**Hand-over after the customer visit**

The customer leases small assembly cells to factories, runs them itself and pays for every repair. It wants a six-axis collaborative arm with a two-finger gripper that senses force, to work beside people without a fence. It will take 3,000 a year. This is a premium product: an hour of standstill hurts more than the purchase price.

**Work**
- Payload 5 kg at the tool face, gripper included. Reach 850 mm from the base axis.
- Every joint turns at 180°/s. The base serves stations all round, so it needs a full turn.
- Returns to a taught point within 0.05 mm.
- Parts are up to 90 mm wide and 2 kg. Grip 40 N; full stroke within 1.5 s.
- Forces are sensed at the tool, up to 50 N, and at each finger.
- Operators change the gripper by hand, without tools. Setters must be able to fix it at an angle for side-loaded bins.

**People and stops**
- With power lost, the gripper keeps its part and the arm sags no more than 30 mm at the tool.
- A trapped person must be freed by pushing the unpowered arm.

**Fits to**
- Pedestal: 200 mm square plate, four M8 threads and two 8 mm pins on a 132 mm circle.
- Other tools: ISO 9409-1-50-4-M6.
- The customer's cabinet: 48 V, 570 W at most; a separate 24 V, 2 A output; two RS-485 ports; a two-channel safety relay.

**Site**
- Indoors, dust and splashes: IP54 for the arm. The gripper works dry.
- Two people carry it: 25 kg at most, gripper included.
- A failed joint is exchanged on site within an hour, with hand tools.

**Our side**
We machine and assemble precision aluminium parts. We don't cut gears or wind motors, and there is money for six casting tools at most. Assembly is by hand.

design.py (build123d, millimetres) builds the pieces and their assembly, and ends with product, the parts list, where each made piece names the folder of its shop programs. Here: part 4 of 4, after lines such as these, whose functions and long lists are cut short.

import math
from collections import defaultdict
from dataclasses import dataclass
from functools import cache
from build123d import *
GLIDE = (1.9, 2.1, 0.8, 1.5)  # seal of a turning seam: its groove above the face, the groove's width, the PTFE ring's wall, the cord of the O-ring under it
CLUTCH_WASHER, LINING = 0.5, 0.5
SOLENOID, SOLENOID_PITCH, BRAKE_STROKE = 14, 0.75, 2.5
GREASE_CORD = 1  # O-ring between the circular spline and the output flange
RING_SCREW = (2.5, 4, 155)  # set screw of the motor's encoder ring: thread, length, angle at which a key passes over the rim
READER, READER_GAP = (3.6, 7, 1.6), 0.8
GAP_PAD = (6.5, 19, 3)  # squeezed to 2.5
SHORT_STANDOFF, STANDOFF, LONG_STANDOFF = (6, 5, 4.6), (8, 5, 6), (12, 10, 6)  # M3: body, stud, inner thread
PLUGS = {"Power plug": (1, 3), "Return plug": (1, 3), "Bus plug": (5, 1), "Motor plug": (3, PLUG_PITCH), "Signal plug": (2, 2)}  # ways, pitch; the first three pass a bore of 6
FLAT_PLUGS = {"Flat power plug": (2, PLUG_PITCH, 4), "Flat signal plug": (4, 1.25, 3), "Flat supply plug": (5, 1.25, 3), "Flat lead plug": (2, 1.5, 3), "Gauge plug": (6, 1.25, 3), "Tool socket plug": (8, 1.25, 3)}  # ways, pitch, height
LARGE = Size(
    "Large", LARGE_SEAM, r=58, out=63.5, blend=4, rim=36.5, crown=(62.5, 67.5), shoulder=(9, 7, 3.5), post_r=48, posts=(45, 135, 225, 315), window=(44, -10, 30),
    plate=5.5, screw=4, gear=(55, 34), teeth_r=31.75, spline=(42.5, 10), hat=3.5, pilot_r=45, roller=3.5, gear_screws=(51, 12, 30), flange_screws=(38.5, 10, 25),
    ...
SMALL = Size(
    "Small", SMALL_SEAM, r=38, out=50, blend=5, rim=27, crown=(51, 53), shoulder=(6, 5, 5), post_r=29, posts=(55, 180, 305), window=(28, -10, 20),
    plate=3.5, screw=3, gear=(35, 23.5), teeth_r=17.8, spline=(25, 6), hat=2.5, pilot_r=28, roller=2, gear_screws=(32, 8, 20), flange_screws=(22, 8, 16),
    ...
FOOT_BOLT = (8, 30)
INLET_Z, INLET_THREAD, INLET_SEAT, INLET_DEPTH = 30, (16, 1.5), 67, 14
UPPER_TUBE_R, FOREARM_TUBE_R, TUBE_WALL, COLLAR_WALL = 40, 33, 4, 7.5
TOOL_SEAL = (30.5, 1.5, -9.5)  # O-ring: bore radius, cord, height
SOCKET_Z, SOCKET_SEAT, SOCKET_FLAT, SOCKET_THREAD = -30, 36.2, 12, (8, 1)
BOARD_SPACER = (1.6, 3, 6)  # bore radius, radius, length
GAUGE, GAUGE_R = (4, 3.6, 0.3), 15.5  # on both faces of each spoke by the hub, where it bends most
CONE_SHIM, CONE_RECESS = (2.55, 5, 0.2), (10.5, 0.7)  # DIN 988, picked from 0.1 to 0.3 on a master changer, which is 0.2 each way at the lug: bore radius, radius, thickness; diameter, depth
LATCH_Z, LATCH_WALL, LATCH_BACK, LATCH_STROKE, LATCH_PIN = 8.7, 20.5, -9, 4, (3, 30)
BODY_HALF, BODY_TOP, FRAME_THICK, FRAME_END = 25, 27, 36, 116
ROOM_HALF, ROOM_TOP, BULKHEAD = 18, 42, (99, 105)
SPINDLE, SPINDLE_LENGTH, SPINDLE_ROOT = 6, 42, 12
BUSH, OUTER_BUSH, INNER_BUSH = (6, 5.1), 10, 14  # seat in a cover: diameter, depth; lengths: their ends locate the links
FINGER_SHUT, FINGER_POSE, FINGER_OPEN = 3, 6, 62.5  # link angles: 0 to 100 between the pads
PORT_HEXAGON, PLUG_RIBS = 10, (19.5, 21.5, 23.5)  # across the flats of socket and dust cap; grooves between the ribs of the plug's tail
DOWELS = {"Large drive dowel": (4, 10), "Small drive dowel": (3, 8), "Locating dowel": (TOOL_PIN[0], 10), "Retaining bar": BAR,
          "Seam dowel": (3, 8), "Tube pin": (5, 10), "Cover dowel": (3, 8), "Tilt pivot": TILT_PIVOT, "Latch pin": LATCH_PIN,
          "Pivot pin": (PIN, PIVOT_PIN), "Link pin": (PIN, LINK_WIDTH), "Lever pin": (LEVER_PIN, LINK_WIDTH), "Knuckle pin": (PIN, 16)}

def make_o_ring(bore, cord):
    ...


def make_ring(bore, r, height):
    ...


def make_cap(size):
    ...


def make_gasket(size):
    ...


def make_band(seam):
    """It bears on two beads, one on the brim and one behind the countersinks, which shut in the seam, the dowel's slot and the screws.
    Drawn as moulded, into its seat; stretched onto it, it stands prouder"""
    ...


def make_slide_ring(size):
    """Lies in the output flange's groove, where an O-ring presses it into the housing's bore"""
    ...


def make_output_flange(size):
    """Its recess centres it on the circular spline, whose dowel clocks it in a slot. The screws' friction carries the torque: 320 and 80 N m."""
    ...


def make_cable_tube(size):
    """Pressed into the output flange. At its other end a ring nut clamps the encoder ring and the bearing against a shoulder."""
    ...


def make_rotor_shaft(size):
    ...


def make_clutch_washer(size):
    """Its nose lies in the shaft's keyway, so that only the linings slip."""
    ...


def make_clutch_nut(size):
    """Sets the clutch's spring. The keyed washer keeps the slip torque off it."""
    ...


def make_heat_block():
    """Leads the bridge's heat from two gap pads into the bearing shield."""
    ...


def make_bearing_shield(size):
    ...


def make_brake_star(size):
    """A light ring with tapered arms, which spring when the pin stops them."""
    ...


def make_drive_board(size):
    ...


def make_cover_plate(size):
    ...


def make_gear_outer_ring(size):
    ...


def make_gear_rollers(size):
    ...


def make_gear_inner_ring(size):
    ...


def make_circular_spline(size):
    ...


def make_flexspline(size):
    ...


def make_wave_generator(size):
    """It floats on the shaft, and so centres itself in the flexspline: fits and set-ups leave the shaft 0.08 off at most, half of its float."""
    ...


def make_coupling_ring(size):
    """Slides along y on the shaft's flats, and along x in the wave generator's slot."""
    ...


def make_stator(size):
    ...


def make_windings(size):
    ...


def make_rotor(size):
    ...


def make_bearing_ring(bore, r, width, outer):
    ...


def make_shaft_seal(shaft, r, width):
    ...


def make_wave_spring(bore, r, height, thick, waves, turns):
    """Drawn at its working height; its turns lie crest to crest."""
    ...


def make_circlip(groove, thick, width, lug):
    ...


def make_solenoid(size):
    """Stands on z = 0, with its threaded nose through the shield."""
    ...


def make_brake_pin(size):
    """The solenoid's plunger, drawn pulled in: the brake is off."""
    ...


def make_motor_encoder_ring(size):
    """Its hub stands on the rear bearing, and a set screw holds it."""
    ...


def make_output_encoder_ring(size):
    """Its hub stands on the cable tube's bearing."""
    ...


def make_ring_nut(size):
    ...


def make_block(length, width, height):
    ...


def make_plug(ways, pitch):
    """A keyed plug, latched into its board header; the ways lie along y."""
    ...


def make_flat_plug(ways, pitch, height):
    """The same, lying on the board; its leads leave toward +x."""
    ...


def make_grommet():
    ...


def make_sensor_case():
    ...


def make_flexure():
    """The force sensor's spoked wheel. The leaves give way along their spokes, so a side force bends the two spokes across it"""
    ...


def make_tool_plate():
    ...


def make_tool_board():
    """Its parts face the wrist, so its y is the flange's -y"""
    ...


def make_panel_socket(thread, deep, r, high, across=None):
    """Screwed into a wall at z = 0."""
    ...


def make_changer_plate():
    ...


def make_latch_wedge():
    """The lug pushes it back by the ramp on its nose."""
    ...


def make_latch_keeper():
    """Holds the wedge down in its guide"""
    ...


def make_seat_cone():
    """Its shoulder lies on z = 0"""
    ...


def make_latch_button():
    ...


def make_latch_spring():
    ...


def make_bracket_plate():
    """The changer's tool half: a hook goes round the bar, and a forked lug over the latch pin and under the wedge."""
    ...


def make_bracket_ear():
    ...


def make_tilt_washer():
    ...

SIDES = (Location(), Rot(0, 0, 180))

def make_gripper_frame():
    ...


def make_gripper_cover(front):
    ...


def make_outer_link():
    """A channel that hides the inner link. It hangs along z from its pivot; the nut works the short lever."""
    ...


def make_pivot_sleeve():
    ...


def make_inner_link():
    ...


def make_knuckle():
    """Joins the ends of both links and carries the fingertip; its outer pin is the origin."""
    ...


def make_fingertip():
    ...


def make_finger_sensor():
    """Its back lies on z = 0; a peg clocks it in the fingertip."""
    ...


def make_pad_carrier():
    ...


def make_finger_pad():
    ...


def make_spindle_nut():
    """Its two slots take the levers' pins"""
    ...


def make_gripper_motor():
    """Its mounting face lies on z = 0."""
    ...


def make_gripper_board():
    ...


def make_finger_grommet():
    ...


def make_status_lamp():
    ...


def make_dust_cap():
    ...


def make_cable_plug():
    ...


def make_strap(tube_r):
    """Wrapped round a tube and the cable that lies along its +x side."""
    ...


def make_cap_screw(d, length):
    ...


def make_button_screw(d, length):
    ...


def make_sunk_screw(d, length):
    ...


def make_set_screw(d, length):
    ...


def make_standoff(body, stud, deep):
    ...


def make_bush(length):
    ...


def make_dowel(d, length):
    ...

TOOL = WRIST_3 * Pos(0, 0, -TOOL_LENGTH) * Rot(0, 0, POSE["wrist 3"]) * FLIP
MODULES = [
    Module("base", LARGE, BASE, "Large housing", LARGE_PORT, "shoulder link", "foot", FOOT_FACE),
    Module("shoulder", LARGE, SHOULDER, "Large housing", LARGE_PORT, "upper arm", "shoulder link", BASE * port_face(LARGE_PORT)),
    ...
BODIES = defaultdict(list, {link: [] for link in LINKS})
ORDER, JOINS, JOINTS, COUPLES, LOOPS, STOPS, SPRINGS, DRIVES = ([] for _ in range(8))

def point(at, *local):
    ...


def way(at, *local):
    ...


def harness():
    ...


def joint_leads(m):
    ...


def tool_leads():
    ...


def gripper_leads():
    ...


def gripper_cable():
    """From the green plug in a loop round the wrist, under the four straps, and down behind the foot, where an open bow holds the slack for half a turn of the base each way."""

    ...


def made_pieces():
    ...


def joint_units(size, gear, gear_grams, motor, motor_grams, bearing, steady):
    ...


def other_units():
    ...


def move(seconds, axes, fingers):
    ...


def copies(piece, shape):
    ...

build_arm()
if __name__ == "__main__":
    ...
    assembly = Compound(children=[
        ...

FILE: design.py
        *copies("Large output seal", make_shaft_seal(LARGE.nose_r, *LARGE.nose_seal)),  # Large output seal
        *copies("Large preload wave spring", make_wave_spring(LARGE.bearing[1] - 2.3, LARGE.bearing[1] - 0.2, *LARGE.preload_spring[:4])),  # Large preload wave spring
        *copies("Large clutch wave spring", make_wave_spring(LARGE.clutch[0] + 0.2, LARGE.clutch[1], *LARGE.clutch_spring[:4])),  # Large clutch wave spring
        *copies("Large clutch washer", make_clutch_washer(LARGE)),  # Large clutch washer
        *copies("Large clutch lining", make_ring(LARGE.clutch[0] + 0.1, LARGE.clutch[1], LINING)),  # Large clutch lining
        *copies("Large clutch nut", make_clutch_nut(LARGE)),  # Large clutch nut
        *copies("Large nose circlip", make_circlip(*LARGE.nose_clip)),  # Large nose circlip
        *copies("Large brake solenoid", make_solenoid(LARGE)),  # Large brake solenoid
        *copies("Large brake plunger", make_brake_pin(LARGE)),  # Large brake plunger
        *copies("Large brake spring", make_ring(1.7, 2, SOLENOID / 2 - 1)),  # Large brake spring

        *copies("Large motor encoder ring", make_motor_encoder_ring(LARGE)),  # Large motor encoder ring
        *copies("Large output encoder ring", make_output_encoder_ring(LARGE)),  # Large output encoder ring
        *copies("Large ring nut", make_ring_nut(LARGE)),  # Large ring nut
        *copies("Large gear screw", make_cap_screw(LARGE.screw, LARGE.gear_screws[2])),  # Large gear screw
        *copies("Large flange screw", make_cap_screw(LARGE.screw, LARGE.flange_screws[2])),  # Large flange screw
        *copies("Small cap", make_cap(SMALL)),  # Small cap
        *copies("Small cap gasket", make_gasket(SMALL)),  # Small cap gasket
        *copies("Small band", make_band(SMALL.seam)),  # Small band
        *copies("Small slide ring", make_slide_ring(SMALL)),  # Small slide ring
        *copies("Small output flange", make_output_flange(SMALL)),  # Small output flange
        *copies("Small cable tube", make_cable_tube(SMALL)),  # Small cable tube
        *copies("Small rotor shaft", make_rotor_shaft(SMALL)),  # Small rotor shaft
        *copies("Small bearing shield", make_bearing_shield(SMALL)),  # Small bearing shield
        *copies("Small brake star", make_brake_star(SMALL)),  # Small brake star
        *copies("Small drive board", make_drive_board(SMALL)),  # Small drive board
        *copies("Small cover plate", make_cover_plate(SMALL)),  # Small cover plate
        *copies("Small gear outer ring", make_gear_outer_ring(SMALL)),  # Small gear outer ring
        *copies("Small gear rollers", make_gear_rollers(SMALL)),  # Small gear rollers
        *copies("Small gear inner ring", make_gear_inner_ring(SMALL)),  # Small gear inner ring
        *copies("Small gear circular spline", make_circular_spline(SMALL)),  # Small gear circular spline
        *copies("Small gear flexspline", make_flexspline(SMALL)),  # Small gear flexspline
        *copies("Small gear wave generator", make_wave_generator(SMALL)),  # Small gear wave generator
        *copies("Small gear coupling ring", make_coupling_ring(SMALL)),  # Small gear coupling ring
        *copies("Small motor stator", make_stator(SMALL)),  # Small motor stator
        *copies("Small motor windings", make_windings(SMALL)),  # Small motor windings
        *copies("Small motor rotor", make_rotor(SMALL)),  # Small motor rotor
        *copies("Small bearing inner ring", make_bearing_ring(*SMALL.bearing, outer=False)),  # Small bearing inner ring
        *copies("Small bearing outer ring", make_bearing_ring(*SMALL.bearing, outer=True)),  # Small bearing outer ring
        *copies("Small tube bearing inner ring", make_bearing_ring(*SMALL.steady, outer=False)),  # Small tube bearing inner ring
        *copies("Small tube bearing outer ring", make_bearing_ring(*SMALL.steady, outer=True)),  # Small tube bearing outer ring
        *copies("Small seam O-ring", make_o_ring(SMALL.glide_root, GLIDE[3])),  # Small seam O-ring
        *copies("Small grease O-ring", make_o_ring(SMALL.grease_seal, GREASE_CORD)),  # Small grease O-ring
        *copies("Small motor seal", make_shaft_seal(SMALL.bearing[0], *SMALL.seal)),  # Small motor seal
        *copies("Small output seal", make_shaft_seal(SMALL.nose_r, *SMALL.nose_seal)),  # Small output seal
        *copies("Small preload wave spring", make_wave_spring(SMALL.bearing[1] - 2.3, SMALL.bearing[1] - 0.2, *SMALL.preload_spring[:4])),  # Small preload wave spring
        *copies("Small clutch wave spring", make_wave_spring(SMALL.clutch[0] + 0.2, SMALL.clutch[1], *SMALL.clutch_spring[:4])),  # Small clutch wave spring
        *copies("Small clutch washer", make_clutch_washer(SMALL)),  # Small clutch washer
        *copies("Small clutch lining", make_ring(SMALL.clutch[0] + 0.1, SMALL.clutch[1], LINING)),  # Small clutch lining
        *copies("Small clutch nut", make_clutch_nut(SMALL)),  # Small clutch nut
        *copies("Small nose circlip", make_circlip(*SMALL.nose_clip)),  # Small nose circlip
        *copies("Small brake solenoid", make_solenoid(SMALL)),  # Small brake solenoid
        *copies("Small brake plunger", make_brake_pin(SMALL)),  # Small brake plunger
        *copies("Small brake spring", make_ring(1.7, 2, SOLENOID / 2 - 1)),  # Small brake spring
        *copies("Small motor encoder ring", make_motor_encoder_ring(SMALL)),  # Small motor encoder ring
        *copies("Small output encoder ring", make_output_encoder_ring(SMALL)),  # Small output encoder ring
        *copies("Small ring nut", make_ring_nut(SMALL)),  # Small ring nut
        *copies("Small gear screw", make_cap_screw(SMALL.screw, SMALL.gear_screws[2])),  # Small gear screw
        *copies("Small flange screw", make_cap_screw(SMALL.screw, SMALL.flange_screws[2])),  # Small flange screw
        *copies("Heat block", make_heat_block()),  # Heat block
        *copies("Gap pad", make_block(*GAP_PAD)),  # Gap pad
        *copies("Sensor case", make_sensor_case()),  # Sensor case
        *copies("Flexure", make_flexure()),  # Flexure
        *copies("Tool plate", make_tool_plate()),  # Tool plate
        *copies("Tool board", make_tool_board()),  # Tool board
        *copies("Changer plate", make_changer_plate()),  # Changer plate
        *copies("Latch wedge", make_latch_wedge()),  # Latch wedge
        *copies("Latch keeper", make_latch_keeper()),  # Latch keeper
        *copies("Seat cone", make_seat_cone()),  # Seat cone
        *copies("Cone shim", make_ring(*CONE_SHIM)),  # Cone shim
        *copies("Latch pin", make_dowel(*LATCH_PIN)),  # Latch pin
        *copies("Latch button", make_latch_button()),  # Latch button
        *copies("Latch spring", make_latch_spring()),  # Latch spring
        *copies("Bracket plate", make_bracket_plate()),  # Bracket plate
        *copies("Bracket ear", make_bracket_ear()),  # Bracket ear
        *copies("Tilt washer", make_tilt_washer()),  # Tilt washer
        *copies("Gripper frame", make_gripper_frame()),  # Gripper frame
        *copies("Gripper board", make_gripper_board()),  # Gripper board
        *copies("Outer link", make_outer_link()),  # Outer link
        *copies("Inner link", make_inner_link()),  # Inner link
        *copies("Pivot sleeve", make_pivot_sleeve()),  # Pivot sleeve
        *copies("Knuckle", make_knuckle()),  # Knuckle
        *copies("Fingertip", make_fingertip()),  # Fingertip
        *copies("Pad carrier", make_pad_carrier()),  # Pad carrier
        *copies("Finger pad", make_finger_pad()),  # Finger pad
        *copies("Spindle nut", make_spindle_nut()),  # Spindle nut
        *copies("Front cover", make_gripper_cover(front=True)),  # Front cover
        *copies("Back cover", make_gripper_cover(front=False)),  # Back cover
        *copies("Gripper motor", make_gripper_motor()),  # Gripper motor
        *copies("Finger sensor", make_finger_sensor()),  # Finger sensor
        *copies("Finger grommet", make_finger_grommet()),  # Finger grommet
        *copies("Cable plug", make_cable_plug()),  # Cable plug
        *copies("Grommet", make_grommet()),  # Grommet
        *copies("Gripper spindle", make_dowel(SPINDLE, SPINDLE_LENGTH)),  # Gripper spindle
        *copies("Pivot bush", make_bush(OUTER_BUSH)),  # Pivot bush
        *copies("Long pivot bush", make_bush(INNER_BUSH)),  # Long pivot bush
        *copies("Status lamp", make_status_lamp()),  # Status lamp
        *copies("Dust cap", make_dust_cap()),  # Dust cap
        *copies("Upper strap", make_strap(UPPER_TUBE_R)),  # Upper strap
        *copies("Forearm strap", make_strap(FOREARM_TUBE_R)),  # Forearm strap
        *copies("Power plug", make_plug(*PLUGS["Power plug"])),  # Power plug
        *copies("Motor plug", make_plug(*PLUGS["Motor plug"])),  # Motor plug
        *copies("Signal plug", make_plug(*PLUGS["Signal plug"])),  # Signal plug
        *copies("Return plug", make_plug(*PLUGS["Return plug"])),  # Return plug
        *copies("Bus plug", make_plug(*PLUGS["Bus plug"])),  # Bus plug
        *copies("Flat power plug", make_flat_plug(*FLAT_PLUGS["Flat power plug"])),  # Flat power plug
        *copies("Flat signal plug", make_flat_plug(*FLAT_PLUGS["Flat signal plug"])),  # Flat signal plug
        *copies("Flat supply plug", make_flat_plug(*FLAT_PLUGS["Flat supply plug"])),  # Flat supply plug
        *copies("Flat lead plug", make_flat_plug(*FLAT_PLUGS["Flat lead plug"])),  # Flat lead plug
        *copies("Gauge plug", make_flat_plug(*FLAT_PLUGS["Gauge plug"])),  # Gauge plug
        *copies("Tool socket plug", make_flat_plug(*FLAT_PLUGS["Tool socket plug"])),  # Tool socket plug
        *copies("Encoder reader", make_block(*READER)),  # Encoder reader
        *copies("Strain gauge", make_block(*GAUGE)),  # Strain gauge
        *copies("Arm socket", make_panel_socket(INLET_THREAD[0], INLET_DEPTH, 10, 20)),  # Arm socket
        *copies("Tool socket", make_panel_socket(SOCKET_THREAD[0], 5, 5, 9)),  # Tool socket
        *copies("Gripper socket", make_panel_socket(SOCKET_THREAD[0], BODY_HALF - ROOM_HALF, 4, 6, PORT_HEXAGON)),  # Gripper socket
        *copies("Tool plate O-ring", make_o_ring(*TOOL_SEAL[:2])),  # Tool plate O-ring
        *copies("Board spacer", make_ring(*BOARD_SPACER)),  # Board spacer
        *copies("Short standoff", make_standoff(*SHORT_STANDOFF)),  # Short standoff
        *copies("Standoff", make_standoff(*STANDOFF)),  # Standoff
        *copies("Long standoff", make_standoff(*LONG_STANDOFF)),  # Long standoff
        *copies("Foot bolt", make_cap_screw(*FOOT_BOLT)),  # Foot bolt
        *copies("Blanking screw", make_set_screw(4, 5)),  # Blanking screw
        *copies("Ring set screw", make_set_screw(*RING_SCREW[:2])),  # Ring set screw
        *copies("Sunk screw M3x10", make_sunk_screw(3, 10)),  # Sunk screw M3x10
        *copies("Sunk screw M3x16", make_sunk_screw(3, 16)),  # Sunk screw M3x16
        *copies("Sunk screw M4x10", make_sunk_screw(4, 10)),  # Sunk screw M4x10
        *copies("Sunk screw M4x16", make_sunk_screw(4, 16)),  # Sunk screw M4x16
        *copies("Cap screw M2.5x6", make_cap_screw(2.5, 6)),  # Cap screw M2.5x6
        *copies("Cap screw M3x12", make_cap_screw(3, 12)),  # Cap screw M3x12
        *copies("Cap screw M4x12", make_cap_screw(4, 12)),  # Cap screw M4x12
        *copies("Cap screw M6x12", make_cap_screw(6, 12)),  # Cap screw M6x12
        *copies("Sealing screw M3x6", make_button_screw(3, 6)),  # Sealing screw M3x6
        *copies("Button screw M3x4", make_button_screw(3, 4)),  # Button screw M3x4
        *copies("Button screw M3x10", make_button_screw(3, 10)),  # Button screw M3x10
        *copies("Sunk screw M3x45", make_sunk_screw(3, 45)),  # Sunk screw M3x45
        *copies("Large drive dowel", make_dowel(*DOWELS["Large drive dowel"])),  # Large drive dowel
        *copies("Small drive dowel", make_dowel(*DOWELS["Small drive dowel"])),  # Small drive dowel
        *copies("Seam dowel", make_dowel(*DOWELS["Seam dowel"])),  # Seam dowel
        *copies("Tube pin", make_dowel(*DOWELS["Tube pin"])),  # Tube pin
        *copies("Cover dowel", make_dowel(*DOWELS["Cover dowel"])),  # Cover dowel
        *copies("Tilt pivot", make_dowel(*DOWELS["Tilt pivot"])),  # Tilt pivot
        *copies("Locating dowel", make_dowel(*DOWELS["Locating dowel"])),  # Locating dowel
        *copies("Retaining bar", make_dowel(*DOWELS["Retaining bar"])),  # Retaining bar
        *copies("Pivot pin", make_dowel(*DOWELS["Pivot pin"])),  # Pivot pin
        *copies("Link pin", make_dowel(*DOWELS["Link pin"])),  # Link pin
        *copies("Lever pin", make_dowel(*DOWELS["Lever pin"])),  # Lever pin
        *copies("Knuckle pin", make_dowel(*DOWELS["Knuckle pin"])),  # Knuckle pin
    ])

    product = {
        "name": "Six-axis collaborative arm with a two-finger sensing gripper",
        "yearly": 3000,
        "pieces": {
            **made_pieces(),
            **joint_units(LARGE, "strain wave reducer, high-torque hollow hat unit 25 with crossed roller bearing and Oldham coupling, 101 to 1, 140 N m average, 204 repeated, 369 momentary", (510, 50, 310, 170, 130, 133, 7),
                          "frameless torque motor 85 x 17, bore 51, 48 V, 1.8 N m", (215, 185, 148), "thin section ball bearing 6806-2RS, 30 x 42 x 7", "thin section ball bearing 6703, 17 x 23 x 4"),
            **joint_units(SMALL, "strain wave reducer, high-torque hollow hat unit 14 with crossed roller bearing and Oldham coupling, 101 to 1, 14 N m average, 36 repeated, 70 momentary", (155, 10, 90, 40, 40, 40, 5),
                          "frameless torque motor 50 x 8, bore 26, 48 V, 0.25 N m", (40, 43, 33), "BEARING 6803", "thin section ball bearing 6700, 10 x 15 x 3"),
            **other_units(),
        },
        "bodies": BODIES,
        "joins": JOINS,
        "joints": JOINTS,  # the ranges are the joints' own: the user's limits keep the folded arm off itself, and spare the outside cable
        "couples": COUPLES,
        "loops": LOOPS,
        "stops": STOPS,
        "springs": SPRINGS,
        "drives": DRIVES,  # stretched out, the shoulder holds 110 N m with 5 kg in all, and 120 with 5 kg on top of the gripper
        "tools": [{"on": "Tool plate-1", "at": point(TOOL), "payload_kg": 5}],  # the rating includes changer and gripper, and the fingers carry 2 kg; here it comes on top
        # 48 V, 12 A peak, from the control box: arm socket, then red and black from board to board (J1, J10 on the port side; J2, J11 on the tube side), and on to the tool board.
        #   The box fuses this rail and earths the foot through the socket's shell. Its braking resistor stays on the arm's side of its contactor, and each drive board has a clamp diode.
        #   White (J3, J4) holds the RS-485 pair, the logic supply and the stop lines A and B; its cores, like those of the grey and black leads, are drawn as one cable
        #   Every board has a TVS array on that pair, between its plugs and its bus driver. Tool board and gripper board end their pairs in 120 ohm; the box ends and biases them on its side.
        # Stop lines, 48 V, fused at 1 A, each through its own contact of the box's safety relay: A alone feeds each board's 12 V converter (0.4 A in all), and B enables it.
        #   The stop button, or a failing mains, slows the arm under power; after 0.5 s the relay opens A, B and the contactor. Either line takes the supply from gate drivers and brake coils,
        #   whatever the processors do, and no turning motor can feed it.
        # Each motor: three-phase bridge with a thermistor on its own board, J5, yellow, green and blue leads; 16 A peak in the large joints, 6 A in the small.
        # 12 V, 0.25 A, from that converter: gate drivers, and the brake solenoid by a low-side switch, J6, orange leads.
        # Logic supply, 48 V, 0.1 A, fused at 0.5 A ahead of relay and contactor, so it stays on in a stop. Each board makes 3.3 V, 0.15 A, of it: processor, bus driver
        #   and the encoder readers (J7 to J9, under the board), which go on watching the brakes and counting turns; on the tool board the gauges' eight half bridges (J4, J5, thin white leads).
        # 24 V, 0.6 A, from the tool board's converter behind the contactor: tool socket, J3, grey lead. Its two outputs limit their own current and temperature.
        # Gripper motor, 24 V, 1.5 A peak, from a fused output of the control box through two more contacts of the safety relay in series, by the outside cable (J1.1, red):
        #   H-bridge and motor (J2, red and black), which the stop button so cuts. The screw keeps its grip; two screws take a fingertip off what is caught.
        # Gripper logic, 24 V, 0.05 A, by a core of its own that stays on (J1.5, orange): processor, encoder (J3, grey), lamp (D1),
        #   and the fingertip sensors, each on a bus of its own, by the black loops (J4, J5).
        "cables": [*harness(), *[lead for m in MODULES for lead in joint_leads(m)], *tool_leads(), *gripper_leads(), gripper_cable()],
        "order": ORDER,  # screws without a locking patch go in with medium thread locker; none of it may touch the caps, which it would craze
        "mounted": ["Foot-1", *[f"Foot bolt-{k}" for k in range(1, 5)]],
        "stands": False,
        "show": [
            move(1.3, (0, 0, -10, -19, -3, 30), FINGER_OPEN),
            move(0.6, (0, 9, -3.5, -3.5, -3, 30), FINGER_OPEN),
            move(1.1, (0, 9, -3.5, -3.5, -3, 30), 15),
            move(0.7, (0, -15, -25, -49, -3, 30), 15),
            move(0.9, (45, -15, -35, -20, 45, -45), 15),
            move(0.9, (90, 12, -30, -27, -3, -60), 15),
            move(0.5, (90, 24.5, -28.5, -13, -3, -60), 15),
            move(0.7, (90, 24.5, -28.5, -13, -3, -60), 45),
            move(0.7, (70, -8, -25, -42, -3, -30), 45),
            move(0.9, (0, 0, 0, 0, 0, 0), FINGER_POSE),
        ],
        "spec": {
            "grams": 21600,  # arm 20.6 kg, changer and gripper 1 kg
            "volts": 48,
            "watts": 570,
            "ip": 54,  # of the arm, bolted to its bench; the gripper is open at its fingers
            "mates": [["Foot-1", "PCD 132"], ["Tool plate-1", "PCD 50"]],
            "work": [{"drive": "grip", "by": "motor", "out": "nut travel", "travel": 9.9, "newtons": 600, "rated": 450}],
            "loads": [{"on": "Tool plate-1", "newtons": 50, "way": [0, 0, -1]}, *[{"on": f"Pad carrier-{k}", "newtons": 40, "way": way(TOOL * side, 1, 0, 0)} for k, side in enumerate(SIDES, 1)]],
        },
    }
